Hand-over after the visit to the leasing firm that equips army supply units.

They want a battery-driven, remote-controlled cargo ground drone with four driven wheels, to take supplies over the last kilometres to a position. They lease it out by the month. Each crew is new to it, and units come back dented and muddy, so their own workshop must be able to mend them with a welder and hand tools. They will take 200 a year.

What it must do:
- Carry 150 kg on at least 0.55 m² of flat load area, with edges that keep the load on.
- Reach 7 km/h, and cover 20 km loaded on grass.
- Climb 12° for as long as it takes and 20° briefly, and stand on 20° with the power off.
- Keep all four wheels down with one of them on a 250 mm bump, and turn within 1.6 m on the centre line without tearing up the ground.
- Tow by a 50 mm ball to ISO 1103, with 1 kN of pull. One recovery point must take 3.7 kN.
- Roll when it is dead, so that people can push it away.

Limits: 1.5 m long, 1.0 m wide, 1.4 m high, 250 kg empty, at least 130 mm of ground clearance. It works in rain and splashed mud, to IP54.

It must fit their 48 V chargers and their satellite terminal: 298 x 259 x 38 mm, 1.1 kg, with four M5 threads at 220 x 190 mm. The terminal needs open sky above the cargo, and whatever holds it must survive a 500 N push from a branch. A stop button must work even if the electronics hang.

Works cost should stay near 16,000 euros without the terminal.

The maker is a sheet-metal and welding shop with a small machine shop. No single forming tool may cost more than 2,000 euros, and the deburring drum takes nothing over 300 mm.

## Design

**What the ground asks of it**

I reckon with 226 kg empty, the upper estimate; the design figure is 200 kg. With 150 kg of cargo the weight is 376 × 9.81 = 3.69 kN. I take rolling drag on grass as a tenth of that.

- A lasting 12° slope needs 767 + 361 = 1.13 kN.
- A short 20° slope needs 1,262 + 347 = 1.61 kN.
- One wheel on a 250 mm bump, on a 760 mm track, tilts one axle against the other by asin(250/760) = 19°.

**One body or two**

A single stiff body would need long-travel suspension or a pivoting axle, and would still have to be steered. Skid steering would be cheap, but it tears the turf. On firm ground, with a friction of 0.7, it needs 0.7 × 3,690 × 0.434 / 0.76 = 1.5 kN from each side. The drives I can afford peak at 1.2 kN a side.

So I split the vehicle into two short hulls, each with two rigidly mounted wheels, and join them by an upright steering axis and a lengthwise twisting axis. The twist joint has no motor; the ground turns it up to 25° each way. Steering is 35° each way. With the pivot midway in the 868 mm wheelbase, the turning radius is 434 / tan 17.5° = 1.38 m. When it steers at a standstill, each hull yaws about the middle of its own axle, so the wheels can roll and hardly scrub.

The hulls' corners must be cut back. A square corner 375 mm out would cross the plane between the hulls at full lock, since 100 × cos 17.5° − 375 × sin 17.5° = −17 mm. I cut them at 23.5°.

**Two hulls from one set of parts**

Both hulls share nearly all their sheets; the bulkheads at the joint are the main difference. Skins are 2 mm mild steel, which any workshop can weld. Aluminium would save mass, but the 250 kg limit doesn't force it, and it is dearer and harder to mend. S355 goes where the loads gather: 4 mm side plates for the wheels and 6 mm bulkheads for the joint.

The blanks are laser-cut and folded, which needs no dedicated tools. Small pieces go through the drum. Decks, bellies and rack floors are too large for it, so their edges are brushed by hand. Rails are sawn from 15 mm square tube.

**A rack that is also the lid**

The batteries and electronics need a large opening, and the cargo needs the same place. Each rack is therefore a lid, hinged at the nose and latched at the joint; the front one stands on a roof, whose rear wall holds the switches. Steel rests 4 mm high carry the cargo and squeeze the 6 mm gasket by a third. Side hatches would open under load, but would cut into the plates that carry the wheels. The price is that a rack must be unloaded before its hull is opened. Charging needs no opening, as the socket is in the front bulkhead.

**Turning each wheel**

One central motor would need differentials and a drive shaft through the joint, where the cable has to go. I use four catalogue units: an 800 W, 48 V servo motor and a 20:1 planetary gearbox. A 20-tooth pinion then drives a 52-tooth gear on the axle, for 52:1 in all. Without this last step the gearbox would have to give 75 Nm, and it is rated at 44.

- Rated: 1.6 × 52 × 0.9 = 75 Nm a wheel, or 4 × 75 / 0.23 = 1.30 kN of pull.
- Peak, limited to 3 Nm at the motor: 140 Nm a wheel, or 2.44 kN.
- Speed: 4,800 / 52 = 92 rpm, or 8.0 km/h on 460 mm tyres.
- Brakes: 3.2 × 52 = 166 Nm a wheel. Two wheels alone hold 1.45 kN.

The 25 mm axle runs in its own bearings, 82.5 mm apart, so the gearbox carries no wheel load. A jolt of three times the static wheel load, 2.77 kN, acts 47.5 mm outside the outer bearing and bends the axle with 86 MPa; it is heat-treated 42CrMo4. The gear case is milled and the bearing carrier turned from 6061, because a die to cast them would cost far more than 2,000 euros. The unit goes in from outside on a spigot, a dowel and five M8 screws, so a workshop can swap a whole drive.

**Steering and twisting**

A 4 kN ball-screw actuator pushes a 110 mm arm: 440 Nm straight ahead and 360 Nm at full lock. Yawing one loaded hull on grass needs about 0.1 × 1,845 × 0.38 = 70 Nm, which leaves the rest for ruts and stones.

The joint also keeps the hulls from tipping about their single axles. I allow 281 Nm of peak drive torque, plus half the weight 120 mm off its axle, or 221 Nm: about 500 Nm. Two maintenance-free spherical bearings 168 mm apart take 3.0 kN each from it. The twisting spindle is 60 mm outside and 40 mm inside, and 500 Nm bends it with 500,000 / 17,000 = 29 MPa. It turns in two tapered roller bearings with a ground spacer for the preload.

**One cable across the joint**

The king pins stop 21 mm short of the centre on each side. A single 20 mm conduit passes between them and on through the hollow spindle. It carries power, data, coil and fan leads, with a keyed plug at each end. A cable looped outside would be easier to fit, but branches would catch it.

**The terminal above the load**

Two 40 x 2 mm square posts in S355 are screwed to the front bulkhead and lean 18° rearward from a knee, which puts the tray over the joint. A 500 N push at the tray gives each post 250 × 0.708 = 177 Nm at its upper screw, or about 75 MPa at the drilled section. At the tray's corner, one post may take 500 × 430 / 400 = 538 N, or about 160 MPa. The terminal's cover is ASA, since steel would block its signal. It is vacuum-formed over one tool.

**Supply and stopping**

Two 48 V, 30 Ah packs in each hull give 5.76 kWh. At 369 N of drag, 72% drive efficiency and about 90 W for electronics, a kilometre takes some 154 Wh. With 80% of the charge used, that is about 30 km. The stop button lies in series with both hulls' contactor coils, and the contactors also cut the brake outputs, so a hung controller can't keep the wheels turning. A quarter-turn lever on each motor frees its brake.

**Building and opening it**

Hulls, racks and gantry are welded, then powder-coated. The front hull gets its drives, batteries and actuator first. The rear half arrives with its twist unit and tow ball, and is joined by the two king pins. Electronics, gantry, lids, wheels and fenders follow.

**Check against the brief**

- Payload 150 kg, 75 kg a rack: to be load-tested. Load area: met, 0.62 m² inside the rails.
- Speed: met, 8.0 km/h. Range: about 30 km by estimate, to be tested. Remote control: a radio link and two cameras are in the model; their reach is to be tested.
- Slopes: met for pull and brakes; grip, and the motors' heat on a lasting climb, to be tested.
- Bump: met, 760 × sin 25° = 321 mm. Turning radius: met, 1.38 m; the marks it leaves on turf are to be tested.
- Size: met at 1,412 mm from the front mud flaps to the ball, 896 mm over the tyres and about 1,260 mm high. Clearance: met, 152 mm against 130, which leaves the tyres 22 mm to sink under load.
- Mass: 200 to 226 kg, to be weighed.
- Ball, 1 kN: to be tested. The drives can pull 2.4 kN, so long hard pulls belong on the tow hooks. New crews will still try them on the ball. On the rear rack it would pull through the lid's hinges and latches, 730 mm above ground: empty, the front wheels would lift at about 200 × 9.81 × 0.434 / 0.73 = 1,170 N, and the rear pair alone peaks at 1.22 kN. So the ball stands on the rear hull's nose, 450 mm above ground. There they lift at 1,890 N, more than the 0.7 × 200 × 9.81 = 1,370 N that the empty vehicle's tyres can grip. Its mount must bear 2.4 kN in that test. This bends the 8 mm back plate with 141,000 / 1,365 = 103 MPa; the 2 mm sheet behind it is the doubt. A trailer must come off before the rear lid is opened.
- Recovery, 3.7 kN: about 150 MPa in the 8 mm S355 hook. The 2 mm sheet behind it is to be tested.
- Pushing it dead: missed. The levers free all four brakes, but they lie under the lids, so both racks must be unloaded first. It will mostly die loaded, so cables must work the levers from a handle outside each hull. The levers stay where they are turned, so each also needs a spring that closes its brake when the handle is let go. The handles' places, the cables' ways through the hull's wall and the springs' force have still to be worked out. The effort to turn the gears is to be tested.
- Chargers: met in nominal voltage; their end-of-charge voltage and plug are to be matched. Terminal interface: met, with M5 screws at 220 x 190 mm and 55 mm of height under the cover. Open sky: met, as only the ASA cover and its cord lie above it. Stop button: missed. Its wiring works even if the electronics hang, but it sits with the main switch and push buttons on the roof's rear wall, where the folding hulls can crush the arm that reaches for them; all must move to the outside, with a stop button on each flank, both in series. Places clear of the wheels, seals against mud and the ways of the leads have still to be worked out. The sockets and lid latches stay between the hulls, so a sign on each gantry post tells crews to press a stop button before they reach in. The model below still lacks the outside switches, the brake handles and the spreader plates for the gantry's screws, and all three hold up its release. IP54: to be tested.
- Branch: met in the tube, 160 MPa against a yield of 355. The 2 mm wall under the screw heads is in doubt: one screw may pull with 538 × 848 / 140 = 3.3 kN, so a spreader plate must be worked out, and then tested.
- Mending: met for hulls, racks and gantry, which are welded steel. A drive is swapped whole, but new joint bearings need a press. The twist unit is therefore stocked whole, like the drives, and a screw puller is supplied for the king pins' bearings.
- Works cost and the cover's forming tool: not costed; both sums, and the shop's hours for 200 a year, are needed before release. Mild steel sheet, shared hull parts, sawn rails, catalogue drives and the unpowered twist joint serve it.

Two more weak spots remain. At peak torque the pinion loads the gearbox shaft with 60 / 0.020 / cos 20° = 3.2 kN, slightly over its 3 kN rating, and a brake that closes at speed can load it with 3.4 kN. The gearbox's maker must allow both, or a stronger gearbox is needed. Peaks must also stay short: after five seconds the drivers are to cut the motor back to 2.2 Nm, which holds the gearbox to its rated 44 Nm and loads the shaft with 2.34 kN. That still pulls 4 × 103 / 0.23 = 1.79 kN, enough for the 20° slope. And the cargo sits 518 and 632 mm above ground on a 760 mm track, so side slopes need a tipping test.

design.py (build123d, millimetres) builds the pieces and their assembly, and ends with product, the parts list, where each made piece names the folder of its shop programs. Its other words: bodies: what moves as one, the first standing still; joins: how the copies of a body hold; joints: a tree, each at 0 in the pose drawn; stops: copies that meet at the end of a range; loops: pins that close a linkage; couples: gears, screws, belts and cables; rolls: how it runs on the floor; cables: drawn only; order: each copy with the way it comes from, and how far; show: about six seconds of the product at work; along: threaded on before the wire is fixed; slings: cloth or cord fast to two bodies; carries: the load of its use; yearly: how many are made in a year; spec: the ratings, loads, sizes and flows of such a product; drives: what moves each axis; tools: tool points with their payload; unit: two parts of one bought reducer or screw. Part 1 of 5:

FILE: design.py
"""Articulated 4x4 cargo ground drone: two welded hulls, a steering and twisting joint, four geared wheel drives."""

import math
from functools import cache

from build123d import *


# ---- Axes. A hull's own frame: x across, +y toward its nose, z up.
HULL_TO_PIVOT = 358
TWIST_Z = 380
AXLE_Y, AXLE_Z, TRACK = 76, 268, 760
STEER_RANGE, TWIST_RANGE = 35, 25  # each way from straight and level
STEER_POSE, TWIST_POSE = -2.5, 16

# ---- Hull
SKIN, SIDE_T, BULKHEAD_T = 2, 4, 6
EDGE_BREAK = 0.3  # on cut edges that a hand meets: milled, tumbled or brushed, and drawn square
TUB_X, SPONSON_X = 240, 375
BELLY_Z, KNEE_Y = 190, 90
CHIN_Z, BAND_Z, DECK_Z = 385, 512, 550
BULKHEAD_Y, NOSE_Y, NOSE_X, NOSE_BEVEL = -258, 272, 160, 37
CHEEK_ANGLE, CORNER_ANGLE = 21, 23.5  # the cut corners at the nose and at the joint
HATCH_INSET, HATCH_R, RIB_X, RIB_W = 38, 20, 160, 40
BELLY_RIB_PITCH, HULL_VENT, HULL_FAN, HULL_FAN_PITCH, GRILLE_PAD = 140, (115, 475), 80, 71.5, 2
BEAM, BEAM_WALL, BEAM_Y, BEAM_Z = 40, 4, 130, 442
NOSE_PLATE_T, LIP_X, LIP = 3, 62, 16
NOSE_PLATE = [(142, 388), (142, 474), (128, 492), (90, 490), (68, 513)]  # right half, x and z
LOOP_X, LOOP_Z, LOOP_W, LOOP_H, LOOP_D, LOOP_R = 124, 458, 32, 18, 5, 8
HOOK_X, HOOK_T = 231, 8
HOOK = [(0, 366), (38, 376), (56, 396), (54, 450), (45, 450), (44, 414), (32, 404), (16, 408), (12, 440), (0, 440)]  # out from the cheek, z
KEEPER_T, KEEPER_W, KEEPER_Z, KEEPER_SCREW_Z, KEEPER_TIP = 0.4, 22, 482, 497, (44.8, 444)
KEEPER_FREE = 2  # degrees that the tongue is bent further than it sits
POCKET_T, POCKET_Y, POCKET_L, POCKET_W = 3, -147, 90, 42
HINGE_X, HINGE_Y, HINGE_Z, ARM_T, LUG_T, HINGE_PLAY = 192, 252, 580, 10, 4, 0.6
HINGE_PIN, HINGE_PIN_L, HINGE_HOLE = 8, 20, 8.2  # the nut seats on the bolt's shoulder, and leaves the lugs free
FENDER_T, FENDER_Z, FENDER_ROOT, FENDER_CREASE_Y = 2, 518, (262, 360), 250
FENDER_X, FENDER_TIP_X, FENDER_TIP = (250, 413), (295, 410), (297, 457)
FENDER_SCREWS, FENDER_SCREW_Z, FENDER_UPSTAND, FENDER_SKIRT = (274, 324), 531, 24, 14
FLAP_T, FLAP_LAP, FLAP_DROP, FLAP_PITCH, STRIP_T = 3, 20, 42, 48, 5
STAY_T, STAY_X, STAY_Y = 4, (310, 417), (194, 243)
LATCH_X, LATCH_Z, CATCH_Z, LATCH_PITCH = 312, 531, 572, 28
LEVER_PIVOT, LOOP_PIVOT, LEVER_OPEN, LOOP_OPEN = (4, 8), (-14, 7.5), 60, 120  # up the latch and out from it
GASKET_T, LID_GAP, REST, REST_INSET = 6, 4, (40, 10), 10  # the rests stop the lid with its gasket squeezed by a third
LID_OPEN, CORD_D, CORD_HOLE, CORD_FOOT, CORD_Y = 115, 5, 8, (-222, 525), -20  # a check cord holds the open lid, past its centre
CORD_BEND, CORD_LOOP_Y, CORD_EYE, KNOT_D = 15, (-184, -152), (32, 12.5), 12
SILL_INSET, TRIM_X, TRIM_L, TRIM_DEPTH, TRIM_WALL = 46, -180, 120, 8, 1.5
CLIP_BORE, CLIP_D, CLIP_W, CLIP_REACH, CLIP_EAR_W, CLIP_EAR_T = 11, 15, 15, 18, 12, 1  # a P-clip, 1 under the bundle of the lid's leads
TAB_T, TAB_W, TAB_L, TAB_HOLE, TAB_LAP = 4, 14, 55, 45, 10
HULL_TAB_Y, LID_TAB_X = 144, -100  # the leads' free loop lies between the two tabs, along the hinge

# ---- Racks and roof
RACK_X, RACK_END_X, RACK_Y, RACK_SHIFT = 385, 256, 236, -7
FLOOR_T, KERB = 2, 30
RAIL, RAIL_WALL, RAIL_R, CROWN_RISE, RAIL_HOLE_Y, RAIL_HOLE_D = 15, 1.5, 2, 58, 131, 5
RAIL_H = {"front": 168, "rear": 108}
CROWN_X = {"front": 127, "rear": 110}
UPRIGHT_X = {"front": 109, "rear": 88}
TIE_SLOT_X, TIE_SLOT_PITCH = 288, 128
ROOF_T, ROOF_X, ROOF_TOP_X, ROOF_Z, EAVES_Z = 1.5, 367, 200, 668, 580
FOOT_T, FOOT_X, FOOT_Y = 3, 300, 188
BALL_D, BALL_Y, BALL_H, BALL_PLATE_T, BALL_PLATE_Y, BALL_PLATE_Z, BALL_ROOT_X = 50, 350, 48, 6, 375, 440, 60  # on the rear hull's nose, low enough for the open lid
BALL_BACK, BALL_BACK_Z = (128, 120, 8), 450
CHANNEL_T, CHANNEL_X, CHANNEL_FOOT = 3, 38, 40
LID_RIB, LID_RIB_WALL, LID_RIB_L = 20, 2, 380
PANEL_T = 2
PANEL = [(14, 556), (243, 556), (243, 628), (205, 657), (14, 657)]  # x and z on the roof's rear wall
PANEL_WINDOW = [(36, 569), (222, 569), (222, 622), (198, 640), (36, 640)]
PANEL_SCREWS = [(40, 649), (163, 649), (24, 580), (233, 580), (130, 562)]
BUTTONS, MAIN_SWITCH, STOP_BUTTON = [(54, 622), (88, 622), (122, 622)], (58, 588), (158, 596)
VENT, FAN, FAN_PITCH, FRAME_PITCH = (-97, 624), 60, 50, (78, 44)
SOCKETS, SOCKET_Z = {"sensor": (0, 16), "payload": (62, 22), "charge": (124, 28)}, 522  # x and thread: no plug fits another's socket
NOSE_CAMERA_Z, OUTLET_Z, FILTER_D, FILTER_T = 630, 612, 55, 3

# ---- Gantry
POST, POST_WALL, POST_R, POST_X, POST_KNEE_Z, POST_LEAN = 40, 2, 4, 200, 870, 18
POST_FOOT_Z, POST_SCREWS, POST_CABLE_Z = 380, (410, 520), 465
CABLE_HOLE, POST_CABLE_D, POST_CABLE_X = 22, 6, 4.5
TRAY_T, TRAY_X, TRAY_L, TRAY_Y, TRAY_Z, TRAY_RIM = 2, 230, 420, -388, 1228, 26
TRAY_SLOT, TRAY_SLOT_PITCH = (36, 6), 47
GUSSET_T, GUSSET_L, GUSSET_H = 3, 100, 85
COVER_T, COVER_TOP, COVER_FLARE, COVER_H, COVER_R = 2.5, (376, 368), 17, 27, 6
PILLAR_PITCH, PILLAR_H = (350, 342), 55
TERMINAL, TERMINAL_PITCH = (298, 259, 38), (220, 190)
BOX_T, BOX, BOX_FLANGE, BOX_SCREW_PITCH = 1.5, (130, 150, 90), 20, (152, 124)
BOX_CAMERA_Z, BOX_GLANDS, CAMERA_PITCH = -71, [(-8, -70), (-44, -70), (-40, -36)], 24
MODEM, MODEM_Y, MODEM_PITCH, PUCK_GLAND, LEAD_Y = (80, 90, 28), 25, 60, (25, -26), 59
COMPUTER, COMPUTER_AT, COMPUTER_PITCH = (100, 44, 22), (-20, -64), 80  # on the box's right wall
PUCK_D, PUCK_H, PUCK_X, PUCK_Z, PUCK_T = 50, 18, 255, 41, 3
ANTENNA, ANTENNA_FROM, ANTENNA_GAP, ANTENNA_SCREWS = (50, 36, 270), 72, 5, (110, 250)
POST_ENTRY, AERIAL_ENTRY = 340, 295  # the cables' holes, along the leaning tube
SIGN, SIGN_Z = (30, 110, 0.5), 700  # on the posts' outer faces, where a hand would reach in between the hulls

# ---- Wheel drive. Its frame: z along the axle from the hull's side, +y up to the motor
MODULE, PINION_TEETH, GEAR_TEETH, BACKLASH, GEARBOX_RATIO = 2, 20, 52, 0.1, 20
CENTRES = MODULE * (PINION_TEETH + GEAR_TEETH) / 2
MOTOR_NM, MOTOR_PEAK_NM, MOTOR_RPM, EFFICIENCY = 1.6, 3, 4800, 0.9
CASE_R, CASE_FLANGE_R, CASE_LOBE_R, CASE_FLOOR, CASE_H = 74, 62, 30, 16, 48
GEAR_ROOM_D, PINION_ROOM_D, PINION_ROOM_H = 118, 48, 42
CASE_SPIGOT_D, GEARBOX_FLANGE_D, CASE_DOWEL, DOWEL, DOWEL_PLAY = 90, 82, (0, -40), (8, 18), 0.1
FLANGE_SCREWS = [(s * 54, 84) for s in (1, -1)]
CARRIER_PCD, CARRIER_FLANGE, CARRIER_D, CARRIER_END, SPIGOT = 134, 10, 68, 111, 4
INNER_BEARING, OUTER_BEARING, AXLE_SEAL = (20, 42, 12), (25, 52, 15), (32, 47, 7)  # 6004, 6205; bore, outside, width
INNER_BEARING_Z, OUTER_BEARING_Z, AXLE_SEAL_Z, RELIEF_D, RELIEF_H, END_FLOAT = 4, 85, 104, 34, 1.5, 0.5
ABUTMENT_D, CIRCLIP_T, CIRCLIP_GROOVE = 44, 2, (55, 2.15)  # DIN 472
AXLE_D, COLLAR_D, AXLE_THREAD, AXLE_PITCH, AXLE_END, CENTRE_HOLE = 25, 32, 20, 1.5, 182, 4
GEAR_Z, GEAR_W, GEAR_BOSS_D, GEAR_L, GEAR_HOLE_D, GEAR_HOLE_PCD = 19, 20, 44, 34, 16, 68
PINION_Z, PINION_HUB_D, PINION_HUB, PINION_W = 7, 30, 11, 22
HUB_Z, HUB_L, HUB_D, HUB_FLANGE_D, HUB_FLANGE, HUB_PILOT_D, WHEEL_PCD = 113, 40, 46, 126, 12, 58, 100  # rim face 4 x 100
WHEEL_BOLT, WHEEL_BOLT_PITCH, BOLT_SEAT_R, BOLT_COLLAR_D, BOLT_SEAT_H = 12, 1.5, 13, 23, 9  # ball seat R13
KEY, KEY_DEPTH, KEYWAY_TO, KEYWAY_R, KEY_Z = (8, 7, 28), 4, 15.8, 0.6, (36, 133)  # DIN 6885 A
SHAFT_D, SHAFT_KEY, SHAFT_KEYWAY_TO = 14, 5, 9.3
PILOT_D, PILOT_H, GEARBOX_PCD, FRAME, GEARBOX_L = 50, 4, 70, 60, 72  # 60 mm servo flange
STATOR_L, BRAKE_L, ENCODER_L, BRAKE_RELEASE = 98, 36, 22, 90
SLIP, REGISTER, SEAT, RING_SEAT = 0.02, 0.1, 0.01, 0.02  # play of g6 and f7 shafts; grip of k5 shafts, and of N7 bores

# ---- Wheels: 5.00-8 tractor tyres on 8 inch rims
TYRE_R, TYRE_W, CROWN_DROP, LUG_H, LUG_DEPTH, LUGS = 230, 136, 7, 22, 44, 15
LUG = [(-34, 72), (4, 4), (26, -5), (30, 6), (16, 14), (-19, 72)]  # round the tyre, across it
BEAD_R, SIDEWALL_R, RIM_W, DISC_T = 102, 168, 90, 4
WHEEL_TURN = (-5, 0, 0, -9)

# ---- Central joint. Its frame: origin where the axes cross, +y toward the front hull
GAP = HULL_TO_PIVOT + BULKHEAD_Y
PLATE_T, CLEVIS_BASE, CLEVIS_SCREWS = 12, (140, 204), [(s * 42, z) for z in (-42, 0, 42) for s in (1, -1)]
CLEVIS_DOWELS = [(s * 58, 0) for s in (1, -1)]
LUG_Z, CLEVIS_LUG_T, CLEVIS_LUG_R, CLEVIS_LUG_ROOT, LUG_SHOULDER_D, CAP_PILOT = 71, 20, 40, 110, 42, 2
PIVOT_BEARING, PIVOT_INNER_W, PIVOT_BALL_D = (30, 47, 18), 22, 38  # GE30UK-2RS
EAR_Z, EAR_R, STEER_ARM, STEER_ARM_R = 56, 35, 110, 16
STEER_STOP, STEER_BUFFER_X, HORN_FACE, HORN_R = 36.5, 92, 28, 6
BACK_Y, BACK_W, TONGUE_W, TONGUE_L = 48, 104, 36, 162
PIN_HEAD_D, PIN_HEAD_H, PIN_THREAD, PIN_PITCH, PIN_END, PIN_WASHER = 36, 5, 20, 1.5, 21, (21, 44, 8)  # washer DIN 7349
MAGNET, MAGNET_EDGE, SPANNER_HOLES, SPANNER_D, SPANNER_DEPTH = (6, 3), 0.3, [(11, 0), (-11, 0)], 5, 4
HOLDER_D, HOLDER_H, HOLDER_SPIGOT, GLUE_GAP = 14, 10, (10, 4), 0.05
CAP_D, CAP_H, CAP_ROOM, CAP_PCD, SENSOR_PILOT, SENSOR_H = 76, 24, 20, 62, (22, 2), 12
SPINDLE_D, SPINDLE_PITCH, SPINDLE_BORE, SPINDLE_PILOT_D, SPINDLE_PILOT, SPINDLE_PCD, SPINDLE_END = 60, 2, 40, 56, 5, 86, 208
TWIST_BEARING, TWIST_SEAL, TWIST_BEARING_AT, TWIST_SEAL_AT, CONE_SPACER_D = (60, 95, 23), (72, 95, 10), (88, 168), 77, 68  # 32012
HOUSING_D, HOUSING_WAIST_D, HOUSING_FROM, HOUSING_TO, HOUSING_FLANGE_D, HOUSING_FLANGE, HOUSING_PCD = 110, 86, 76, 193, 160, 18, 140
BUFFER_D, BUFFER_H, BUFFER_STUD, BUFFER_R, STOP_W, STOP_L = 40, 15, 8, 140, 70, 68
ANCHOR_X, ANCHOR_Y, ANCHOR_T, EYE_W, EYE_PLAY, EYE_PIN = 100, 55, 5, 18, 1.6, 12
ANCHOR_PIN_L, ROD_PIN_L = 30, 25  # each nut seats on its pin's shoulder, and leaves the eye free
TUBE_D, ROD_D, ROD_HOLE_X, ROD_HOLE_D, ROD_BUSH_D, FORK_D, FORK_THROAT, FORK_SLOT, FORK_H = 42, 22, 97, 54, 14, 28, 38, 13, 24.8
ACTUATOR_N, ACTUATOR_STROKE, ACTUATOR_SPEED, ACTUATOR_LIMIT = 4000, 150, 38, 64  # its switches trip past the steering range, before the horns touch
BOOT_D, BOOT_T, BOOT_SQUEEZE, BOOT_PLATE_T = 82, 20, 6.5, 4
GROMMET_T, GROMMET_GRIP, GROMMET_SLIT, HARNESS_D = 10, 1, 0.5, 20

# ---- Supply and controls
BATTERY, BATTERY_X, BATTERY_Y, BATTERY_POLES, POLE_Y, POLE = (195, 175, 130), 100, -55, (-12, -62), 65, (20, 10)  # two packs side by side: each passes the actuator
CRADLE_RIM, BAR_W, BAR_RIM, BAR_SCREW_X, BRACKET_T, PAD_T, PAD_SQUEEZE = 25, 50, 20, 217, 3, 10, 3.3
DIVIDER_T = 2 * BATTERY_X - BATTERY[0]
SHELF, SHELF_Y, SHELF_SCREWS = (464, 122, 3), 129, [(s * 128, y) for y in (-8, 10) for s in (1, -1)]
SPONSON_UNIT_X, TERMINAL_H, LINK_THREAD, LINK_Z, LINK_PLUG = 295, 6, (24, 1.5, 12), 24, (30, 50)
# Cased units: width, pitch of the two screws, height, and the terminals, in one or two rows on top or in a row on the inner side
UNITS = {"Motor driver": (75, 118, 26, ["plus", "minus", "resistor", "motor", "encoder", "safe", "bus in", "bus out"]),
         "Brake resistor": (40, 118, 26, ["lead"]),
         "Fuse holder": (50, 100, 24, ["link", "charge", "controls", "drives", "in"]),
         "Branch fuse": (50, 100, 24, ["actuator", "payload", "right", "left", "in"]),
         "Minus bar": (40, 100, 16, ["pack", "link", "left", "right", "charge", "actuator", "controls", "payload"]),
         "Contactor": (44, 72, 40, ["coil", "left safe", "in", "right safe", "out"]),
         "Converter": (44, 72, 24, ["plus", "minus", "out", "gantry"]),
         "Link box": (44, 72, 40, ["fan", "plus", "bus", "minus", "coil"])}
SPONSON_UNITS = {"Motor driver": 45, "Brake resistor": -95}  # y
SHELF_UNITS = {"Link box": -52, "Minus bar": -6, "Fuse holder": 44, "Contactor": 98, "Branch fuse": 159}  # x
CONVERTERS = {"controls": -100, "payload": 208}  # x, in the front hull
BOARD, BOARD_X, BOARD_PITCH, STANDOFF_H = (90, 110, 1.6), -179, (80, 100), 10
PLUGS = {"supply": (38, 34), "coil": (38, 14), "stop": (38, -6), "buttons": (38, -30), "front bus": (-38, 36), "rear bus": (-38, 15), "fan": (-38, -5), "hull fan": (-38, -18),
         "sensor": (-38, -33), "camera": (0, 48), "link": (0, -48)}

# ---- Cargo
SACK, SACK_AT, CARTON, CARTON_AT = (236, 370, 92), (158, 17), (424, 386, 142), (16, -2)
BUNDLE = [(324, -20, 140, 22, 50), (306, -60, 180, 5, 68), (250, -69, 195, 0, 77), (125, -69, 195, 0, 78), (75, -65, 191, 0, 74), (30, -69, 195, 0, 79), (-110, -69, 195, 0, 79),
          (-155, -65, 191, 0, 74), (-205, -69, 195, 0, 78), (-280, -69, 190, 0, 75), (-345, -64, 172, 16, 68), (-400, -48, 160, 16, 42)]  # x, y from and to, z from and to

# ---- Holes for screws, self-clinching nuts and weld nuts
CLEAR = {3: 3.4, 4: 4.5, 5: 5.5, 6: 6.6, 8: 9, 10: 11, 12: 13, 16: 17}
PITCH = {3: 0.5, 4: 0.7, 5: 0.8, 6: 1, 8: 1.25, 10: 1.5, 12: 1.75, 16: 2}
CLINCH = {3: (4.2, 6.3, 1.5), 4: (5.4, 7.9, 2), 5: (6.4, 8.7, 2), 6: (8.7, 11, 4)}  # shank, body, height
WELD_NUT = {8: (10.5, 14, 6.5), 10: (12.5, 17, 8)}  # DIN 929: hole, flats, height


# ======================================================================== Modelling aids

def tan(degrees):
    return math.tan(math.radians(degrees))


def polar(radius, degrees):
    return radius * math.cos(math.radians(degrees)), radius * math.sin(math.radians(degrees))


def circle_of(diameter, count, start=0):
    return [polar(diameter / 2, start + 360 * k / count) for k in range(count)]


def grid(pitch):
    return [(i * pitch[0] / 2, j * pitch[1] / 2) for i in (1, -1) for j in (1, -1)]


def seat(origin, z, x=None):
    """The place of something that stands at origin and points along z."""
    return Location(Plane(origin, x_dir=x, z_dir=z))


def inset(outline, by):
    """A convex anticlockwise outline, moved inward."""
    points, moved = [Vector(p) for p in outline], []
    for a, b, c in zip(points[-1:] + points, points, points[1:] + points[:1]):
        u, v = (Vector(0, 0, 1).cross(way.normalized()) for way in (b - a, c - b))
        p = b + (u + v) * (by / (1 + u.dot(v)))
        moved.append((p.X, p.Y))
    return moved


def belt(circles):
    """The outline of a belt laid anticlockwise round circles (x, y, radius)."""
    spans = []
    for (x0, y0, r0), (x1, y1, r1) in zip(circles, circles[1:] + circles[:1]):
        turn = math.atan2(y1 - y0, x1 - x0) - math.acos((r0 - r1) / math.hypot(x1 - x0, y1 - y0))
        out = Vector(math.cos(turn), math.sin(turn))
        spans.append((Vector(x0, y0) + out * r0, Vector(x1, y1) + out * r1))
    edges = [Edge.make_line(a, b) for a, b in spans]
    edges += [Edge.make_tangent_arc(b, b - a, c) for (a, b), (c, _) in zip(spans, spans[1:] + spans[:1]) if (c - b).length > 1e-6]
    return Face(Wire(edges))


def broken(profile, size=0.5):
    """An anticlockwise half section (radius, z) with its outside corners chamfered."""
    points, cut = [Vector(p) for p in profile], []
    for a, b, c in zip(points[-1:] + points, points, points[1:] + points[:1]):
        u, v = (b - a).normalized(), (c - b).normalized()
        sharp = b.X > 0 and u.cross(v).Z > 0.9 and min((b - a).length, (c - b).length) > 2.1 * size
        cut += [b - u * size, b + v * size] if sharp else [b]
    return [(p.X, p.Y) for p in cut]


def section(profile):
    """A half section (radius, z), ready to revolve about z."""
    return Face(Wire.make_polygon([(r, 0, z) for r, z in profile]))


def drill(places, diameter, depth, point=False):
    """Holes that go down z from each place; point leaves the drill's cone."""
    r = diameter / 2
    bit = Solid.revolve(section([(0, 0), (0, -depth - 0.36 * r * point), (r, -depth), (r, 0)]), 360, Axis.Z)
    add([bit.moved(at if isinstance(at, Location) else Pos(*at)) for at in places], mode=Mode.SUBTRACT)


def normal(loop):
    return sum((a.cross(b) for a, b in zip(loop, loop[1:] + loop[:1])), Vector()).normalized()


def shared_edge(loop, other):
    """A point of the edge that two panels share, its direction in the first, and whether the second runs the same way."""
    for a, b in zip(loop, loop[1:] + loop[:1]):
        way = (b - a).normalized()
        for c, d in zip(other, other[1:] + other[:1]):
            if max((p - a).cross(way).length for p in (c, d)) < 1e-5:
                return a, way, (d - c).dot(way) > 0


def clipped(loop, origin, inward):
    kept = []
    for a, b in zip(loop, loop[1:] + loop[:1]):
        u, v = (a - origin).dot(inward), (b - origin).dot(inward)
        kept += [a] * (u >= 0) + ([a + (b - a) * (u / (u - v))] if u * v < 0 else [])
    return kept


def fold(thickness, behind, *panels, radius=None):
    """Sheet metal. The panels are the sharp outlines of one face, and the metal lies behind the first.
    Each further panel hangs on an earlier one by a bend along the edge that they share."""
    radius, loops, bends = radius or thickness, [[Vector(p) for p in panel] for panel in panels], []
    if normal(loops[0]).dot(Vector(behind)) > 0:
        loops[0].reverse()
    for j in range(1, len(loops)):
        i, (origin, way, same) = next((i, edge) for i in range(j) if (edge := shared_edge(loops[i], loops[j])))
        if same:
            loops[j].reverse()
        bends.append((i, j, origin, way))
    faces, arcs = [normal(loop) for loop in loops], []
    for i, j, origin, way in bends:
        into, onto, angle = faces[i].cross(way), way.cross(faces[j]), faces[i].get_angle(faces[j])
        reach = -(radius + thickness) if onto.dot(faces[i]) < 0 else radius
        a, b = (origin + u * abs(reach) * tan(angle / 2) for u in (into, onto))
        loops[i], loops[j] = clipped(loops[i], a, into), clipped(loops[j], b, onto)
        arcs.append((i, j, a, b, way, angle, Axis(a + faces[i] * reach, faces[i].cross(faces[j]))))
    for loop, face in zip(loops, faces):
        extrude(Face(Wire.make_polygon(loop)), thickness, dir=-face)
    for i, j, a, b, way, angle, axis in arcs:
        spans = [[(p - o).dot(way) for p in loops[k] if (p - o).cross(way).length < 1e-5] for k, o in ((i, a), (j, b))]
        p, q = a + way * max(map(min, spans)), a + way * min(map(max, spans))
        revolve(Face(Wire.make_polygon([p, q, q - faces[i] * thickness, p - faces[i] * thickness])), axis, angle)


def walls(outline, height, thickness, z=0):
    """The upstands round a tray's floor, with a relief at each corner."""
    points, rims = [Vector(*p, z) for p in outline], []
    for before, a, b, after in zip(points[-1:] + points, points, points[1:] + points[:1], points[2:] + points[:2]):
        way = (b - a).normalized()
        p = a + way * (2 * thickness * tan(way.get_angle(a - before) / 2) + 0.5)
        q = b - way * (2 * thickness * tan(way.get_angle(after - b) / 2) + 0.5)
        rims.append([p, q, q + Vector(0, 0, height), p + Vector(0, 0, height)])
    return [points, *rims]


def wall_place(a, b, z, along=0.5):
    """A place on the outside of the upright wall a to b of an anticlockwise plan: x along it, y up, z outward."""
    a, b = Vector(*a, z), Vector(*b, z)
    return seat(a + (b - a) * along, (b - a).cross(Vector(0, 0, 1)), b - a)


def oblong(length, width):
    return [(length / 2, -width / 2), (length / 2, width / 2), (-length / 2, width / 2), (-length / 2, -width / 2)]


def tube(stock, length, start=0, end=0):
    """A length of square tube (size, wall, corner radius) along x; a mitre moves its cut by tan x y."""
    size, wall, corner = stock
    with BuildSketch(Plane.YZ.offset(-size)) as bar:
        RectangleRounded(size, size, corner)
        RectangleRounded(size - 2 * wall, size - 2 * wall, max(corner - wall, 0.5), mode=Mode.SUBTRACT)
    extrude(bar.sketch, length + 2 * size)
    split(bisect_by=Plane((0, 0, 0), z_dir=(1, -tan(start), 0)))
    split(bisect_by=Plane((length, 0, 0), z_dir=(-1, tan(end), 0)))


def gear_outline(teeth):
    """Involute teeth of 20 degrees; the first stands on +x."""
    pitch = MODULE * teeth / 2
    base, root, tip = pitch * math.cos(math.radians(20)), pitch - 1.25 * MODULE, pitch + MODULE
    involute = lambda r: math.degrees(math.sqrt(max((r / base) ** 2 - 1, 0)) - math.acos(min(base / r, 1)))
    half = lambda r: math.degrees((math.pi * MODULE / 2 - BACKLASH) / (2 * pitch)) + involute(pitch) - involute(r)
    low, edges = max(base, root), []
    radii = [low + (tip - low) * k / 4 for k in range(5)]
    for middle in (360 * k / teeth for k in range(teeth)):
        rise, fall = ([polar(r, middle + s * half(r)) for r in radii] for s in (-1, 1))
        edges += [Edge.make_spline([Vector(p) for p in flank]) for flank in (rise, fall)]
        edges.append(Edge.make_three_point_arc(rise[-1], polar(tip, middle), fall[-1]))
        edges.append(Edge.make_three_point_arc(polar(root, middle + half(low)), polar(root, middle + 180 / teeth), polar(root, middle + 360 / teeth - half(low))))
        if base > root:
            edges += [Edge.make_line(polar(root, middle + s * half(low)), polar(low, middle + s * half(low))) for s in (-1, 1)]
    return Face(Wire(edges))


# ======================================================================== Outlines that several pieces share

def cheek_y(x, inside=0):
    """Where the cheek's outer face, or a plane so far inside it, lies at x."""
    return NOSE_Y - (x - NOSE_X) * tan(CHEEK_ANGLE) - inside / math.cos(math.radians(CHEEK_ANGLE))


def cheek_x(y, inside=0):
    return NOSE_X + (cheek_y(NOSE_X, inside) - y) / tan(CHEEK_ANGLE)


def glacis_z(y):
    return BELLY_Z + (y - KNEE_Y) * (CHIN_Z - BELLY_Z) / (NOSE_Y - KNEE_Y)


def band_y(x):
    return BULKHEAD_Y + (x - TUB_X) * tan(CORNER_ANGLE)


def rack_y(x, inside=0):
    return RACK_Y - max(x - RACK_END_X, 0) * tan(CORNER_ANGLE) - inside / math.cos(math.radians(CORNER_ANGLE * (x > RACK_END_X)))


def roof_z(x):
    return ROOF_Z - max(x - ROOF_TOP_X, 0) * (ROOF_Z - EAVES_Z) / (ROOF_X - ROOF_TOP_X)


def both_sides(half):
    return [*half, *((-x, *rest) for x, *rest in reversed(half))]


def lid_plan(width):
    return both_sides([(RACK_END_X, -RACK_Y), (width, -rack_y(width)), (width, rack_y(width)), (RACK_END_X, RACK_Y)])


def on_cheek(side, x, z):
    """A place on the cheek: x along it, y up, z outward."""
    out = polar(1, 90 - side * CHEEK_ANGLE)
    return seat((side * x, cheek_y(x), z), out, (-out[1], out[0], 0))


def on_corner(side, z, inside=0):
    """A place in line with the latch, on the hull's cut corner or on a face so far inside it."""
    out = polar(1, side * CORNER_ANGLE - 90)
    return seat((side * LATCH_X, band_y(LATCH_X), z), out, (-out[1], out[0], 0)) * Pos(0, 0, -inside)


def on_rear_wall(x, z):
    return seat((x, RACK_SHIFT - RACK_Y, z), (0, -1, 0), (1, 0, 0))


def pair(place, pitch):
    return [place * Pos(s * pitch / 2, 0, 0) for s in (1, -1)]


def ends(x, pitch, y=0):
    return [(x, y + s * pitch / 2) for s in (1, -1)]


def vent_holes(place, depth):
    """The opening and the four screws of a louvred grille."""
    drill([place], HULL_FAN - 4, depth)
    drill([place * Pos(*p) for p in grid((HULL_FAN_PITCH, HULL_FAN_PITCH))], CLEAR[4], depth)


SIDES = (1, -1)
HULL_PLAN = both_sides([(TUB_X, BULKHEAD_Y), (SPONSON_X, band_y(SPONSON_X)), (SPONSON_X, cheek_y(SPONSON_X)), (NOSE_X, NOSE_Y)])
RACK_PLAN, ROOF_PLAN = lid_plan(RACK_X), lid_plan(ROOF_X)
LID_Z, BROW_Y, INSIDE_X, INSIDE_Y = DECK_Z + LID_GAP, NOSE_Y - NOSE_BEVEL, TUB_X - SIDE_T, BULKHEAD_Y + BULKHEAD_T
LID_END_Y = RACK_Y + RACK_SHIFT
LID_LEDGE = (RACK_SHIFT - rack_y(LATCH_X) - band_y(LATCH_X)) * math.cos(math.radians(CORNER_ANGLE))
CATCH_PLACES = [on_corner(s, CATCH_Z, LID_LEDGE) for s in SIDES]
LID_FRAME = Pos(0, RACK_SHIFT, LID_Z)
ACTUATOR_Z = TWIST_Z + EAR_Z + PLATE_T / 2
ACTUATOR_NOSE = ANCHOR_Y - INSIDE_Y - BOOT_T + BOOT_SQUEEZE
BATTERY_Z, PACKS_W = BELLY_Z + 2 * SKIN + LID_RIB, 2 * BATTERY_X + BATTERY[0]
BAR_Z = BATTERY_Z + BATTERY[2] + PAD_T - PAD_SQUEEZE
THROUGH_SCREWS = circle_of(CARRIER_PCD, 4, 180)[:3]
CASE_SCREWS = THROUGH_SCREWS + FLANGE_SCREWS
SPONSON_MOUNTS = [at for name, y in SPONSON_UNITS.items() for at in ends(SPONSON_UNIT_X, UNITS[name][1], y)]
STEER_BUFFERS = [(s * STEER_BUFFER_X, TWIST_Z - EAR_Z - PLATE_T / 2) for s in SIDES]

RAIL_STOCK, POST_STOCK, BEAM_STOCK, RIB_STOCK = (RAIL, RAIL_WALL, RAIL_R), (POST, POST_WALL, POST_R), (BEAM, BEAM_WALL, 6), (LID_RIB, LID_RIB_WALL, 3)
_, _, RAIL_CORNER, RAIL_KNEE, *_ = inset(RACK_PLAN, FLOOR_T + RAIL / 2)
CORNER_MITRE, UPRIGHT_Z = (90 - CORNER_ANGLE) / 2, 2 * FLOOR_T
SLOPE = {end: math.degrees(math.atan2(CROWN_RISE, RAIL_KNEE[0] - x)) for end, x in CROWN_X.items()}
HINGE_UPRIGHT = RAIL_H["rear"] - RAIL / 2 + (RAIL_KNEE[0] - HINGE_X) * tan(SLOPE["rear"]) - RAIL / 2 / math.cos(math.radians(SLOPE["rear"]))

# Saw cuts: stock, length, the mitres at its start and end
CUTS = {
    "beam": (BEAM_STOCK, 2 * INSIDE_X, 0, 0),
    "lid rib": (RIB_STOCK, LID_RIB_L, 0, 0),
    "belly rib": (RIB_STOCK, 2 * INSIDE_X, 0, 0),
    "side rail": (RAIL_STOCK, 2 * RAIL_CORNER[1], CORNER_MITRE, -CORNER_MITRE),
    "corner rail": (RAIL_STOCK, math.dist(RAIL_CORNER, RAIL_KNEE), CORNER_MITRE, -CORNER_ANGLE),
    **{f"{end} slope": (RAIL_STOCK, math.hypot(RAIL_KNEE[0] - x, CROWN_RISE), SLOPE[end], SLOPE[end] / 2) for end, x in CROWN_X.items()},
    **{f"{end} crown": (RAIL_STOCK, 2 * x, -SLOPE[end] / 2, SLOPE[end] / 2) for end, x in CROWN_X.items()},
    **{f"{end} corner post": (RAIL_STOCK, h - RAIL - UPRIGHT_Z, 0, 0) for end, h in RAIL_H.items()},
    **{f"{end} upright": (RAIL_STOCK, h + CROWN_RISE - RAIL - UPRIGHT_Z, 0, 0) for end, h in RAIL_H.items()},
    "hinge upright": (RAIL_STOCK, HINGE_UPRIGHT - UPRIGHT_Z, 0, SLOPE["rear"]),
    "lower post": (POST_STOCK, POST_KNEE_Z - POST_FOOT_Z, 0, POST_LEAN / 2),
    "upper post": (POST_STOCK, (TRAY_Z - POST_KNEE_Z) / math.cos(math.radians(POST_LEAN)), -POST_LEAN / 2, -POST_LEAN),
}


# ======================================================================== Hull, in the hull's frame

def make_belly():
    """Floor, glacis, nose and brow in one folded sheet, between the side plates and the cheeks."""
    corner, nose = cheek_y(INSIDE_X, SKIN), NOSE_X - polar(SKIN, CHEEK_ANGLE)[1]
    floor = [(INSIDE_X, INSIDE_Y, BELLY_Z), (INSIDE_X, KNEE_Y, BELLY_Z)]
    glacis = [floor[1], (INSIDE_X, corner, glacis_z(corner)), (cheek_x(NOSE_Y, SKIN), NOSE_Y, CHIN_Z)]
    face = [(nose, NOSE_Y, CHIN_Z), (nose, NOSE_Y, DECK_Z - NOSE_BEVEL)]
    brow = [(cheek_x(NOSE_Y, SKIN), NOSE_Y, DECK_Z - NOSE_BEVEL), (cheek_x(BROW_Y, SKIN), BROW_Y, DECK_Z)]
    with BuildPart() as belly:
        fold(SKIN, (0, 0, 1), *map(both_sides, (floor, glacis, face, brow)))
    return belly.part


def make_side_plate():
    front = cheek_y(TUB_X, SKIN)
    with BuildPart() as plate:
        with BuildSketch():
            Polygon((INSIDE_Y, BELLY_Z), (KNEE_Y, BELLY_Z), (front, glacis_z(front)), (front, BAND_Z + SKIN), (INSIDE_Y, BAND_Z + SKIN), align=None)
        extrude(amount=SIDE_T / 2, both=True)
        # The drive unit goes in from outside, onto its spigot and dowel
        drill([(AXLE_Y, AXLE_Z + CENTRES, SIDE_T)], CASE_SPIGOT_D, 2 * SIDE_T)
        drill([(AXLE_Y + CASE_DOWEL[0], AXLE_Z + CASE_DOWEL[1], SIDE_T)], DOWEL[0] + DOWEL_PLAY, 2 * SIDE_T)
        drill([(AXLE_Y + x, AXLE_Z + y, SIDE_T) for x, y in CASE_SCREWS], WELD_NUT[8][0], 2 * SIDE_T)
    return plate.part


def bulkhead_with(holes, vents):
    """A bulkhead, seen from the joint: x and the height, its outer face on z = 0."""
    with BuildPart() as plate:
        with BuildSketch():
            with Locations((0, BELLY_Z)):
                Rectangle(2 * TUB_X, DECK_Z - BELLY_Z, align=(Align.CENTER, Align.MIN))
        extrude(amount=-BULKHEAD_T)
        for diameter, places in holes:
            drill([(x, z, 0) for x, z in places], diameter, BULKHEAD_T)
        for side in vents:
            vent_holes(Pos(side * HULL_VENT[0], HULL_VENT[1]), BULKHEAD_T)
    return plate.part


def make_front_bulkhead():
    # Holes for clevis, harness, steering rod, buffers, posts, gantry cables and air inlet
    return bulkhead_with([
        (WELD_NUT[10][0], [(x, TWIST_Z + z) for x, z in CLEVIS_SCREWS]),
        (DOWEL[0] + DOWEL_PLAY, [(x, TWIST_Z + z) for x, z in CLEVIS_DOWELS]),
        (SPINDLE_BORE + 4, [(0, TWIST_Z)]),
        (ROD_HOLE_D, [(ROD_HOLE_X, ACTUATOR_Z)]),
        (WELD_NUT[BUFFER_STUD][0], STEER_BUFFERS),
        (CLEAR[8], [(s * POST_X, z) for s in SIDES for z in POST_SCREWS]),
        (CABLE_HOLE, [(-POST_X, POST_CABLE_Z)]),
        *((size + 0.3, [(x, SOCKET_Z)]) for x, size in SOCKETS.values())], vents=[-1])


def make_rear_bulkhead():
    # Seat and screws of the twist housing, air inlet and outlet
    return bulkhead_with([(HOUSING_D + 0.5, [(0, TWIST_Z)]), (WELD_NUT[10][0], [(x, TWIST_Z + z) for x, z in circle_of(HOUSING_PCD, 6)])], vents=SIDES)


def make_belly_rib():
    # Two carry a rock's blow from the belly to the side plates, and hold the packs clear of a dent
    return sawn("belly rib")


def make_rib():
    # Stiffens the bulkhead from floor to deck, and anchors the lid's check cord
    height = DECK_Z - BELLY_Z - 2 * SKIN
    with BuildPart() as rib:
        with BuildSketch():
            Polygon((0, 8), (8, 0), (RIB_W, 0), (RIB_W, height), (8, height), (0, height - 8), align=None)
        extrude(amount=SIDE_T / 2, both=True)
        drill([(CORD_FOOT[0] - INSIDE_Y, CORD_FOOT[1] - BELLY_Z - SKIN, SIDE_T)], CORD_HOLE, 2 * SIDE_T)
    return rib.part


def make_right_cheek():
    """Cheek, sponson band and cut corner in one folded strip."""
    on = lambda x, z: (x, cheek_y(x), z)
    end = TUB_X + polar(SKIN, CORNER_ANGLE)[1]
    face = [on(NOSE_X, CHIN_Z), on(TUB_X, glacis_z(cheek_y(TUB_X))), on(TUB_X, BAND_Z), on(SPONSON_X, BAND_Z), on(SPONSON_X, DECK_Z),
            on(cheek_x(BROW_Y), DECK_Z), on(NOSE_X, DECK_Z - NOSE_BEVEL)]
    band = [on(SPONSON_X, BAND_Z), on(SPONSON_X, DECK_Z), (SPONSON_X, band_y(SPONSON_X), DECK_Z), (SPONSON_X, band_y(SPONSON_X), BAND_Z)]
    corner = [band[3], band[2], (end, band_y(end), DECK_Z), (end, band_y(end), BAND_Z)]
    with BuildPart() as strip:
        fold(SKIN, (0, -1, 0), face, band, corner)
        drill([on_cheek(1, x, FENDER_SCREW_Z) for x in FENDER_SCREWS] + [on_cheek(1, HOOK_X, KEEPER_SCREW_Z)], CLINCH[5][0], SKIN)
        drill(pair(on_corner(1, LATCH_Z), LATCH_PITCH), CLINCH[4][0], SKIN)
    return strip.part


def make_left_cheek():
    right = make_right_cheek()
    with BuildPart() as strip:
        add(mirror(right, Plane.YZ, mode=Mode.PRIVATE))
    return strip.part


def inside_plan(left, right, back, front):
    """The room inside the bands, between the limits given."""
    with BuildSketch() as plan:
        Polygon(*inset(HULL_PLAN, SKIN), align=None)
        fillet([v for v in plan.vertices() if abs(v.X) > RACK_END_X], SKIN + 1)
        Polygon((left, back), (right, back), (right, front), (left, front), align=None, mode=Mode.INTERSECT)
    return plan.sketch


def make_sponson_floor():
    # Closes the overhang above the tyre, and sheds the heat of a driver and its resistor
    with BuildPart() as floor:
        extrude(inside_plan(TUB_X, SPONSON_X, BULKHEAD_Y, NOSE_Y), SKIN / 2, both=True)
        drill([(*p, SKIN) for p in SPONSON_MOUNTS], CLINCH[4][0], 2 * SKIN)
    return floor.part


def within(plan, by, corner):
    with BuildSketch(mode=Mode.PRIVATE) as outline:
        Polygon(*inset(plan, by), align=None)
        fillet(outline.vertices(), corner)
    return outline.sketch


def make_deck():
    with BuildPart() as deck:
        extrude(inside_plan(-SPONSON_X, SPONSON_X, INSIDE_Y, BROW_Y - 1.5), -SKIN)
        # Hatch
        extrude(Pos(0, RACK_SHIFT) * within(RACK_PLAN, HATCH_INSET, HATCH_R), -SKIN, mode=Mode.SUBTRACT)
    return deck.part


def make_lid_rest():
    # Carries the lid and its cargo past the gasket
    with BuildPart() as rest:
        with BuildSketch():
            RectangleRounded(*REST, 2)
        extrude(amount=LID_GAP)
    return rest.part


BEAM_HOLES = [(INSIDE_X + x, SHELF_Y + y - BEAM_Y, BEAM / 2) for x, y in SHELF_SCREWS]


def make_cross_beam():
    # Ties the sides, and carries the equipment shelf and the actuator's anchor
    with BuildPart() as beam:
        tube(*CUTS["beam"])
        drill(BEAM_HOLES, 4, BEAM_WALL + 1)
    return beam.part


def make_anchor_lug():
    # Two hold the actuator's rear eye
    reach = BEAM_Y - BEAM / 2 - ANCHOR_Y
    with BuildPart() as lug:
        extrude(belt([(0, 0, 15), (28, reach, 0), (-28, reach, 0)]), ANCHOR_T / 2, both=True)
        drill([(0, 0, ANCHOR_T)], EYE_PIN, 2 * ANCHOR_T)
    return lug.part


def make_nose_plate():
    y, foot = NOSE_Y + NOSE_PLATE_T, NOSE_PLATE[0][1] - NOSE_PLATE_T
    face = both_sides([(NOSE_PLATE[0][0], y, foot), *((x, y, z) for x, z in NOSE_PLATE[1:])])
    with BuildPart() as plate:
        fold(NOSE_PLATE_T, (0, -1, 0), face, both_sides([(LIP_X, y, foot), (LIP_X, y + LIP, foot)]))
        fillet([e for e in plate.edges().filter_by(Axis.Y) if e.center().Z > LOOP_Z], 10)
    return plate.part


def make_grab_loop():
    with BuildPart() as loop:
        with BuildLine(Plane.XZ) as path:
            FilletPolyline((-LOOP_W / 2, 0), (-LOOP_W / 2, LOOP_H), (LOOP_W / 2, LOOP_H), (LOOP_W / 2, 0), radius=LOOP_R)
        with BuildSketch():
            with Locations((-LOOP_W / 2, 0)):
                Circle(LOOP_D / 2)
        sweep(path=path.wire())
    return loop.part


def make_tow_hook():
    with BuildPart() as hook:
        with BuildSketch() as outline:
            Polygon(*HOOK, align=None)
            fillet([v for v in outline.vertices() if v.X > 1 and v.Y < 420], 10)
            fillet([v for v in outline.vertices() if v.X > 1 and v.Y > 430], 3)
        extrude(amount=HOOK_T / 2, both=True)
    return hook.part


def make_hook_keeper():
    """A spring tongue that presses on the hook's tip from inside; its screw is the origin."""
    root, (out, tip) = KEEPER_Z - KEEPER_SCREW_Z, KEEPER_TIP
    along = lambda x, f: (x, root + f * (tip - KEEPER_Z), f * out)
    half = KEEPER_W / 2 - 2
    with BuildPart() as keeper:
        fold(KEEPER_T, (0, 0, 1), both_sides([(half, 9, 0), (half, root, 0)]),
             both_sides([along(half, 0), along(half, 0.12), along(KEEPER_W / 2, 0.25), along(KEEPER_W / 2, 0.6), along(4, 1)]), radius=4)
        drill([(0, 0, 1)], CLEAR[5], 2)
    return keeper.part


def make_pocket():
    """A stake pocket; its legs stand on z = 0."""
    x, y = POCKET_L / 2, (DECK_Z - BAND_Z) / 2
    legs = [[(s * x, -y, POCKET_W), (s * x, y, POCKET_W), (s * x, y, 0), (s * x, -y, 0)] for s in SIDES]
    with BuildPart() as pocket:
        fold(POCKET_T, (0, 0, -1), [(*p, POCKET_W) for p in oblong(2 * x, 2 * y)], *legs)
    return pocket.part


def make_hinge_arm():
    """Stands on the brow and reaches down the cheek; drawn in the hull's y and z."""
    brow = lambda y: (y, DECK_Z + BROW_Y - y)
    tail = cheek_y(HINGE_X - ARM_T / 2)
    with BuildPart() as arm:
        with BuildSketch():
            Polygon(brow(BROW_Y + 7), brow(tail), (tail, 496), (tail + 6, 496), (tail + 9, 530), (HINGE_Y + 10, HINGE_Z), (HINGE_Y - 10, HINGE_Z), align=None)
            with Locations((HINGE_Y, HINGE_Z)):
                Circle(10)
        extrude(amount=ARM_T / 2, both=True)
        drill([(HINGE_Y, HINGE_Z, ARM_T)], HINGE_HOLE, 2 * ARM_T)
    return arm.part


def make_hinge_lug():
    """Tacked to the lid while it is clamped on its rests, with the bolt in."""
    back = LID_END_Y - HINGE_Y
    with BuildPart() as lug:
        extrude(belt([(0, 0, 9), (back, 16, 0), (back, -22, 0)]), LUG_T / 2, both=True)
        drill([(0, 0, LUG_T)], HINGE_HOLE, 2 * LUG_T)
    return lug.part


FENDER_FALL = Vector(0, FENDER_TIP[0] - FENDER_CREASE_Y, FENDER_TIP[1] - FENDER_Z).normalized()
FENDER_UP = Vector(1, 0, 0).cross(FENDER_FALL)
FLAP_W = FENDER_TIP_X[1] - FENDER_TIP_X[0]


def flap_place(side):
    """On the fender's top face, at the middle screw of the flap: y runs down the slope."""
    return seat(Vector(side * sum(FENDER_TIP_X) / 2, *FENDER_TIP) - FENDER_FALL * (FLAP_LAP / 2), FENDER_UP, (1, 0, 0))


FLAP_HOLES = [Pos(k * FLAP_PITCH, 0, 0) for k in (-1, 0, 1)]


def make_right_fender():
    a, b = (Vector(x, cheek_y(x, -FENDER_T), FENDER_Z) for x in FENDER_ROOT)
    inner, outer = (Vector(x, FENDER_CREASE_Y, FENDER_Z) for x in FENDER_X)
    tip_in, tip_out = (Vector(x, *FENDER_TIP) for x in FENDER_TIP_X)
    up, edge = Vector(0, 0, FENDER_UPSTAND), tip_in - inner
    skirt = [inner + edge * 0.14, inner + edge * 0.8, inner + edge * 0.7 - FENDER_UP * FENDER_SKIRT, inner + edge * 0.2 - FENDER_UP * FENDER_SKIRT]
    with BuildPart() as fender:
        fold(FENDER_T, (0, 0, -1), [a, b, outer, inner], [a, b, b + up, a + up], [inner, outer, tip_out, tip_in], skirt)
        drill([on_cheek(1, x, FENDER_SCREW_Z) * Pos(0, 0, FENDER_T) for x in FENDER_SCREWS], CLEAR[5], FENDER_T)
        drill([flap_place(1) * hole for hole in FLAP_HOLES], CLEAR[5], FENDER_T)
    return fender.part


def make_left_fender():
    right = make_right_fender()
    with BuildPart() as fender:
        add(mirror(right, Plane.YZ, mode=Mode.PRIVATE))
    return fender.part


def make_fender_stay():
    (x0, x1), (y0, y1) = STAY_X, STAY_Y
    with BuildPart() as stay:
        with BuildSketch() as outline:
            Polygon((x0, cheek_y(x0)), (cheek_x(y0), y0), (x1, y0), (x1, y1), (x0, y1), align=None)
            fillet(outline.vertices().group_by(Axis.X)[-1], 8)
        extrude(amount=STAY_T / 2, both=True)
    return stay.part


def make_flap():
    with BuildPart() as flap:
        with BuildSketch():
            with Locations((0, FLAP_DROP / 2)):
                RectangleRounded(FLAP_W, FLAP_LAP + FLAP_DROP, 3)
        extrude(amount=-FLAP_T)
        drill(FLAP_HOLES, CLEAR[5], FLAP_T)
    return flap.part

def make_flap_strip():
    # Clamps the flap from below
    with BuildPart() as strip:
        with BuildSketch():
            RectangleRounded(FLAP_W - 3, FLAP_LAP - 4, 3)
        extrude(amount=-STRIP_T)
        drill(FLAP_HOLES, 5, STRIP_T)
    return strip.part


def make_hatch_gasket():
    # Under the rear rack's floor and under the roof's sill
    with BuildPart() as gasket:
        extrude(within(RACK_PLAN, HATCH_INSET - 19, 5), GASKET_T)
        extrude(within(RACK_PLAN, HATCH_INSET - 4, 5), GASKET_T, mode=Mode.SUBTRACT)
    return gasket.part


# ======================================================================== Racks and roof

def rack_floor():
    with BuildPart() as floor:
        fold(FLOOR_T, (0, 0, 1), *walls(RACK_PLAN, KERB, FLOOR_T))
    return floor.part


def hook_slots(places):
    """Slots for cord hooks, each with a notch at its middle."""
    with BuildSketch(*(Plane(at) for at in places)) as slots:
        SlotOverall(64, 4)
        with Locations((0, 2)):
            SlotOverall(20, 8)
    return slots.sketch


def make_rear_floor():
    """The rear rack's floor, which is the rear hull's lid."""
    side, cut, end = RACK_PLAN[1:3], RACK_PLAN[2:4], RACK_PLAN[3:5]
    half = [wall_place(*side, 17, 0.25), wall_place(*side, 17, 0.75), wall_place(*end, 17, 0.23), wall_place(*end, 17, 0.77)]
    cuts = [wall_place(*cut, 17), wall_place(*RACK_PLAN[4:6], 17)]
    with BuildPart() as floor:
        add(rack_floor())
        extrude(hook_slots(half + cuts + [Rot(0, 0, 180) * at for at in half]), -FLOOR_T, mode=Mode.SUBTRACT)
        drill([LID_FRAME.inverse() * at for catch in CATCH_PLACES for at in pair(catch, LATCH_PITCH)], CLINCH[4][0], FLOOR_T)
    return floor.part


def make_front_floor():
    with BuildPart() as floor:
        add(rack_floor())
        with BuildSketch():
            with GridLocations(2 * TIE_SLOT_X, TIE_SLOT_PITCH, 2, 3):
                SlotOverall(32, 6)
        extrude(amount=FLOOR_T, mode=Mode.SUBTRACT)
        extrude(hook_slots([wall_place(*RACK_PLAN[3:5], 17), wall_place(RACK_PLAN[-1], RACK_PLAN[0], 17)]), -FLOOR_T, mode=Mode.SUBTRACT)
    return floor.part


def sawn(name):
    with BuildPart() as length:
        tube(*CUTS[name])
    return length.part


RAIL_HOLES = [(RAIL_CORNER[1] + s * RAIL_HOLE_Y, 0, RAIL / 2) for s in SIDES]


def make_side_rail():
    with BuildPart() as rail:
        tube(*CUTS["side rail"])
        # The holes go on through the lower wall, and drain the welded rail at its lowest stretch
        drill(RAIL_HOLES, RAIL_HOLE_D, RAIL)
    return rail.part


def make_corner_rail():
    return sawn("corner rail")


def make_front_slope_rail():
    return sawn("front slope")


def make_rear_slope_rail():
    return sawn("rear slope")


def make_front_crown_rail():
    return sawn("front crown")


def make_rear_crown_rail():
    return sawn("rear crown")


def make_front_corner_post():
    return sawn("front corner post")


def make_rear_corner_post():
    return sawn("rear corner post")


def make_front_upright():
    return sawn("front upright")


def make_rear_upright():
    return sawn("rear upright")


def make_hinge_upright():
    return sawn("hinge upright")


BALL_ROOT_Y = NOSE_Y + NOSE_PLATE_T + BALL_BACK[2]


def make_ball_channel():
    foot, top = BALL_BACK_Z - BALL_BACK[1] / 2 + 2, BALL_PLATE_Z - BALL_PLATE_T
    legs = [[(s * CHANNEL_X, y, z) for y, z in ((BALL_ROOT_Y, foot), (BALL_ROOT_Y + CHANNEL_FOOT, foot), (BALL_PLATE_Y - 3, top), (BALL_ROOT_Y, top))] for s in SIDES]
    with BuildPart() as channel:
        fold(CHANNEL_T, (0, 1, 0), both_sides([(CHANNEL_X, BALL_ROOT_Y, foot), (CHANNEL_X, BALL_ROOT_Y, top)]), *legs)
    return channel.part


def make_ball_plate():
    with BuildPart() as plate:
        with BuildSketch():
            Polygon(*both_sides([(BALL_ROOT_X, BALL_ROOT_Y), (CHANNEL_X + 1, BALL_PLATE_Y)]), align=None)
        extrude(amount=-BALL_PLATE_T)
        drill([(0, BALL_Y, 0)], CLEAR[16], BALL_PLATE_T)
    return plate.part


def make_ball_back():
    # Leads the ball's pull into the folds above and below the nose
    with BuildPart() as back:
        with BuildSketch():
            RectangleRounded(*BALL_BACK[:2], 6)
        extrude(amount=BALL_BACK[2])
    return back.part


LID_RIB_X, LID_RIB_HOLE = CHANNEL_X - 8, (LID_RIB_L / 2 + CORD_Y - RACK_SHIFT, LID_RIB / 2, 0)


def make_lid_rib():
    # Two under each lid carry the cargo; the check cord is tied through the hole
    with BuildPart() as rib:
        tube(*CUTS["lid rib"])
        drill([seat(LID_RIB_HOLE, (0, 1, 0))], CORD_HOLE, LID_RIB)
    return rib.part


def make_roof_sill():
    # Ties the roof's lower edges, and lies on the rests and the gasket
    with BuildPart() as sill:
        extrude(within(ROOF_PLAN, ROOF_T, 3), SKIN)
        extrude(within(RACK_PLAN, SILL_INSET, HATCH_R), SKIN, mode=Mode.SUBTRACT)
    return sill.part


def make_clip_tab():
    # One stands on the front hull's left side plate, and one is lapped on the roof's sill; the origin is its clip's screw
    with BuildPart() as tab:
        with BuildSketch() as outline:
            with Locations((0, -TAB_HOLE)):
                Rectangle(TAB_W, TAB_L, align=(Align.CENTER, Align.MIN))
            fillet(outline.vertices().group_by(Axis.Y)[-1], 5)
        extrude(amount=-TAB_T)
        drill([(0, 0, 0)], CLEAR[4], TAB_T)
    return tab.part


def make_roof():
    """Top, slopes and skirts in one folded sheet, between the two end walls."""
    rim = lambda s, x, z: [(s * x, RACK_SHIFT + e * rack_y(x, ROOF_T), z) for e in SIDES]
    slopes, skirts = [], []
    for s in SIDES:
        ridge, knee, eaves = (rim(s, x, roof_z(x)) for x in (ROOF_TOP_X, RACK_END_X - 1, ROOF_X))
        slopes.append([ridge[0], knee[0], eaves[0], eaves[1], knee[1], ridge[1]])
        skirts.append(eaves + rim(s, ROOF_X, LID_Z)[::-1])
    with BuildPart() as roof:
        fold(ROOF_T, (0, 0, -1), rim(1, ROOF_TOP_X, ROOF_Z) + rim(-1, ROOF_TOP_X, ROOF_Z)[::-1], *slopes, *skirts)
    return roof.part
